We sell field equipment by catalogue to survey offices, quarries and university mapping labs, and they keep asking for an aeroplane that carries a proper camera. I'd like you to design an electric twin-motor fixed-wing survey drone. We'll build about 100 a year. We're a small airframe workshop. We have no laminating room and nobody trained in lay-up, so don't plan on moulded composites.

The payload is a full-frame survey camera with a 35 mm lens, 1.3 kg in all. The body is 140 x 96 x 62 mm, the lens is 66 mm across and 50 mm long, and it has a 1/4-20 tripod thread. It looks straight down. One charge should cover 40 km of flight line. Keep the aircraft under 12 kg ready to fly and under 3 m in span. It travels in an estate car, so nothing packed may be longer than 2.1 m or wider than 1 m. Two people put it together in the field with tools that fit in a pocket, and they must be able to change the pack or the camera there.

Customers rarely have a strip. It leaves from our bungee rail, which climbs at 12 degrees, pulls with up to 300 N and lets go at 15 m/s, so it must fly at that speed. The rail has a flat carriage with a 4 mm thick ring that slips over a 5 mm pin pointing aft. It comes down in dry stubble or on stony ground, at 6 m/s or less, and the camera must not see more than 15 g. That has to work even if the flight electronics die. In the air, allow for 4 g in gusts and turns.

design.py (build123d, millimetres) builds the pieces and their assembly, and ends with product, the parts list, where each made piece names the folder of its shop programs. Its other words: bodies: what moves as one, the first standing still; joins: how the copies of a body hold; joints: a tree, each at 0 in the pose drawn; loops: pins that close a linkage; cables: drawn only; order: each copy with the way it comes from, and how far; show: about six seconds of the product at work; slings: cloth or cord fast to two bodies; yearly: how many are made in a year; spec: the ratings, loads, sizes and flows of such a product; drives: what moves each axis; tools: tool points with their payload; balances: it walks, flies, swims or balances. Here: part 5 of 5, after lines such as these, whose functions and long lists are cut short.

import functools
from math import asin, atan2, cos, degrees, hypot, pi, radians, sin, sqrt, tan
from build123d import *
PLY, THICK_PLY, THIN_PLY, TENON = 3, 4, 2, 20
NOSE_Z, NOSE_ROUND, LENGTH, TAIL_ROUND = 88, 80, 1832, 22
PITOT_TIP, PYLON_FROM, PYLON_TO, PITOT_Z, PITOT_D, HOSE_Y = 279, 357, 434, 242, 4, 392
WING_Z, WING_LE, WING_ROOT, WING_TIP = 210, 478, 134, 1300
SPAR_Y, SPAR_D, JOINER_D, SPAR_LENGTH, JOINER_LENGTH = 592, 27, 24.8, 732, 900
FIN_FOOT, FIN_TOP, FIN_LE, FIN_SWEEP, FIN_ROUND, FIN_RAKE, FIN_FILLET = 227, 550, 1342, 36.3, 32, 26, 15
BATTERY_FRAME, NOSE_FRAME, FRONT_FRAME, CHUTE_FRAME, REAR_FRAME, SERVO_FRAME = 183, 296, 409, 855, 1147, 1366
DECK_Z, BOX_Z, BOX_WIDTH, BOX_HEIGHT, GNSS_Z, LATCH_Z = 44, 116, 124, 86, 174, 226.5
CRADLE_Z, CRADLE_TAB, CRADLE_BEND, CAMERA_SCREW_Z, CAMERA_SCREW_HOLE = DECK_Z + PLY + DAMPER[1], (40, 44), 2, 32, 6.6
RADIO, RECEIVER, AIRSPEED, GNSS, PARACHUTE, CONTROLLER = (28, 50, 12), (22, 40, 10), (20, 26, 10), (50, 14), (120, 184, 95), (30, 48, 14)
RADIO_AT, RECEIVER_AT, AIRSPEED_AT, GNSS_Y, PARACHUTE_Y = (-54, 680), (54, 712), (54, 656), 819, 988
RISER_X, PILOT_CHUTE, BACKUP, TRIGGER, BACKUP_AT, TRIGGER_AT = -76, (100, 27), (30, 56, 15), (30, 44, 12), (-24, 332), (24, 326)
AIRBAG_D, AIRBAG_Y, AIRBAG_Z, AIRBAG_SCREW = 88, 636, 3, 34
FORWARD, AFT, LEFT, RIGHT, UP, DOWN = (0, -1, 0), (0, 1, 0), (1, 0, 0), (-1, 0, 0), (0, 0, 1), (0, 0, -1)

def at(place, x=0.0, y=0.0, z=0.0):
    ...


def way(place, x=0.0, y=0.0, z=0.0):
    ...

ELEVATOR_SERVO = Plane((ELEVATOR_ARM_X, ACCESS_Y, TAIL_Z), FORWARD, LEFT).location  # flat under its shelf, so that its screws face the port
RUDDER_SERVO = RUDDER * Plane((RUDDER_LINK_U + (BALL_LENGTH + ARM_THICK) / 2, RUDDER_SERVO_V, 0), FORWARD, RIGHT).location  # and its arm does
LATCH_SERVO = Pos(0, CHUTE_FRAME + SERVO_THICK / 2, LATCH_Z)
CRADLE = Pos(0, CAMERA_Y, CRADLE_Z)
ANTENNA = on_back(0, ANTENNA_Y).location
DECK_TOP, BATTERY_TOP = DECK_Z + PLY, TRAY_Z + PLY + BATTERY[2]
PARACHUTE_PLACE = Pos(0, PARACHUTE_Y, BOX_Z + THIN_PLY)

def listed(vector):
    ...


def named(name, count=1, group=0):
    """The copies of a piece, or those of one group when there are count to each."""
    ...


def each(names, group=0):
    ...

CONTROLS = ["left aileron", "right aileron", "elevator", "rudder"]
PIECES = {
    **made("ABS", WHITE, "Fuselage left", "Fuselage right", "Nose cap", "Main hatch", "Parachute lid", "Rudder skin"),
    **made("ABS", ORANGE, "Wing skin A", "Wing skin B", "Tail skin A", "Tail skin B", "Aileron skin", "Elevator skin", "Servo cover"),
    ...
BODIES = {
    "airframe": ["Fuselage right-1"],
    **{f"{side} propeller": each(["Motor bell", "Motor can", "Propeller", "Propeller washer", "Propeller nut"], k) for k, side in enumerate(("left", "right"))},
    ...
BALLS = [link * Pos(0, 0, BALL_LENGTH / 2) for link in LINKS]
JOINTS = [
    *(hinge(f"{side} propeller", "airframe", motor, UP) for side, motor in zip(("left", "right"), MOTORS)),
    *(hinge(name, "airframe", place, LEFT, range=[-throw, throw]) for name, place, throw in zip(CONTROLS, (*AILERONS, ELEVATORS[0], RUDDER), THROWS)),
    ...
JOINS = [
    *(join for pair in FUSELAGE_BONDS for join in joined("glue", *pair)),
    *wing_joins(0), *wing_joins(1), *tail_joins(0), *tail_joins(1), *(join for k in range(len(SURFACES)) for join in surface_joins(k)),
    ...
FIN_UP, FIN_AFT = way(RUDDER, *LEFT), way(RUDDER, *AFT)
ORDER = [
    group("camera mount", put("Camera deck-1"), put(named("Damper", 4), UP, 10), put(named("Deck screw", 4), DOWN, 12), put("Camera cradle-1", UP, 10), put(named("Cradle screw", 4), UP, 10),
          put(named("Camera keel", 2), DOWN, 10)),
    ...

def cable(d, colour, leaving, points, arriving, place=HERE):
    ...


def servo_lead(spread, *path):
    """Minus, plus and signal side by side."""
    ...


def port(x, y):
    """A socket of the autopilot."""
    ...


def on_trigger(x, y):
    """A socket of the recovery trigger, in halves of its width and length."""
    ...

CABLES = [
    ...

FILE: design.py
    cable(3.5, "black", LEFT, [on_trigger(1, -0.6), (74, 334, 70), (88, 385, 74), (82, 410, 74), (77, 500, 66), (68, 574, 64), (48, 589, 60), (39, 594, 45), (36, 597, 32), (30, AIRBAG_Y - 32, 26)], (-0.7, 0.7, -0.2)),
    cable(2.5, "black", tuple(way(ANTENNA, *DOWN)), [tuple(at(ANTENNA, 0, 0, -7)), (-12, 444, 229), (-56, 444, 227), (-84, 452, 208), (-94, 505, 165), (-84, 577, 150), (-62, 622, 84), (RADIO_AT[0], RADIO_AT[1] - RADIO[1] / 2, DECK_TOP + 6)], AFT),
    cable(4, "white", DOWN, [(0, HOSE_Y, PITOT_Z - 18), (14, 396, 206), (40, 408, 202), (72, 424, 194), (92, 460, 180), (92, 520, 168), (80, 577, 150), (62, 636, 95), (*AIRSPEED_AT, DECK_TOP + AIRSPEED[2])], DOWN),
    cable(2, "grey", RIGHT, [port(-24, 23), (RADIO_AT[0] + RADIO[0] / 2, 664, DECK_TOP + 7)], (-1, 0.4, -0.3)),
    cable(2, "grey", LEFT, [port(24, 14), (AIRSPEED_AT[0] - AIRSPEED[0] / 2, 652, DECK_TOP + 6)], LEFT),
    cable(2, "grey", LEFT, [port(24, 32), (44, 674, 58), (RECEIVER_AT[0] - 4, RECEIVER_AT[1] - RECEIVER[1] / 2, DECK_TOP + 6)], AFT),
    cable(3, "black", AFT, [port(15, 40), (28, 740, 72), (52, 790, 140), (46, 812, 180), (GNSS[0] / 2, GNSS_Y, GNSS_Z + PLY + 5)], RIGHT),
    *servo_lead(UP, LEFT, [on_trigger(1, 0), (68, 344, 72), (81, 385, 82), (84, 410, 86), (88, 500, 84), (86, 577, 90), (82, 700, 98), (50, 812, 128), (32, CHUTE_FRAME - 1.5, 146), (20, 863, 166), tuple(at(LATCH_SERVO, 15, 0, -40))], (0, -0.2, 1)),
    *servo_lead(LEFT, AFT, [port(-15, 40), (-30, CHUTE_FRAME, 74), (-24, REAR_FRAME, 84), (-24, 1310, 116), (-24, SERVO_FRAME, 154), tuple(at(ELEVATOR_SERVO, 22, 0, -35))], AFT),
    *servo_lead(LEFT, AFT, [port(-5, 40), (-20, CHUTE_FRAME, 72), (-14, REAR_FRAME, 82), (0, 1310, 108), (12, SERVO_FRAME, 142), (18, 1394, 174), (10, 1416, 200), tuple(at(RUDDER_SERVO, 22, 0, -35))], tuple(FIN_AFT)),
    cable(2, "white", AFT, [(0, PILOT_CHUTE[0] / 2, PARACHUTE[2] + 8), (0, 60, PARACHUTE[2] + 6), (0, 66, PARACHUTE[2])], DOWN, PARACHUTE_PLACE),
    cable(4, "yellow", FORWARD, [(-36, PARACHUTE_Y - PARACHUTE[1] / 2, 150), (-36, CHUTE_FRAME, 146), (-60, 740, 160), (RISER_X, 630, 183),
                                 *((RISER_X, SPAR_Y + y, WING_Z + z) for y, z in ((0, -22), (-19, -18), (-21, 0), (-19, 14), (0, 17), (19, 14), (21, 0), (24, -21)))], (0, 0.5, -1)),
]

product = {
    "name": "Twin-motor survey aircraft",
    "yearly": 100,
    "balances": True,
    "pieces": PIECES,
    "bodies": BODIES,
    "joins": JOINS,
    "joints": JOINTS,
    "slings": [[name, "airframe", "lid"] for name in named("Lid stay", 2)],
    "loops": [{"between": [f"{name} pushrod", name], "at": listed(ball.position), "axis": listed(way(ball, *UP))} for name, ball in zip(CONTROLS, BALLS[1::2])],
    "drives": [
        # 30 mN m an ampere: the 16 x 8 takes 0.95 N m and 33 A at 6,900 rpm, and gives 40 N. Arms and horns are equally long, so the servos drive 1:1.
        *({"joint": f"{side} propeller", "by": each(["Motor stator", "Motor bell"], k), "rated": 0.7, "peak": 0.95, "speed": 41400, "brake": False} for k, side in enumerate(("left", "right"))),
        *({"joint": name, "by": each(["Servo case", "Servo output"], k), "rated": 0.4, "peak": 0.8, "speed": 400, "brake": False} for k, name in enumerate([*CONTROLS, "latch"])),
    ],
    "tools": [{"on": "Camera cradle-1", "at": listed(at(CRADLE, 0, 0, CAMERA_SCREW_Z)), "payload_kg": 1.3}],
    "cables": CABLES,
    "order": ORDER,
    "show": [
        {"move": {"left propeller": 720, "right propeller": 720, "elevator": -25}, "seconds": 1, "steady": True},
        {"move": {"left propeller": 1440, "right propeller": 1440, "elevator": 0, "left aileron": 20, "right aileron": 20, "rudder": 25}, "seconds": 1, "steady": True},
        {"move": {"left propeller": 2520, "right propeller": 2520, "elevator": 25, "left aileron": -20, "right aileron": -20, "rudder": -25}, "seconds": 1.5, "steady": True},
        {"move": {"left propeller": 2970, "right propeller": 2970, "elevator": 0, "left aileron": 0, "right aileron": 0, "rudder": 0}, "seconds": 1},
        {"move": {"latch": 90}, "seconds": 0.4},
        {"move": {"lid": 120}, "seconds": 1.1},
    ],
    "spec": {
        "size": [2 * WING_TIP, LENGTH, FIN_TOP],
        "grams": 9800,
        "volts": 22.2,
        "loads": [  # on the left side; the right is the same
            {"on": "Spar tube-1", "newtons": 170, "way": UP, "at": [680, SPAR_Y, WING_Z]},  # lift at 4 g
            {"on": "Motor mount-1", "newtons": 45, "way": FORWARD},  # static thrust
            *({"on": name, "newtons": 150, "way": UP} for name in named("Eye tab", 2)),  # the parachute opens at 6 g
            {"on": "Launch hook-1", "newtons": 300, "way": FORWARD},  # bungee
            {"on": "Hook pin-1", "newtons": 90, "way": DOWN},  # the carriage holds the nose down
            {"on": "Avionics keel-1", "newtons": 350, "way": UP}, {"on": "Camera keel-1", "newtons": 250, "way": UP},  # landing on the airbag at 11 g
            {"on": "Camera cradle-1", "newtons": 140, "way": DOWN},
        ],
    },
}
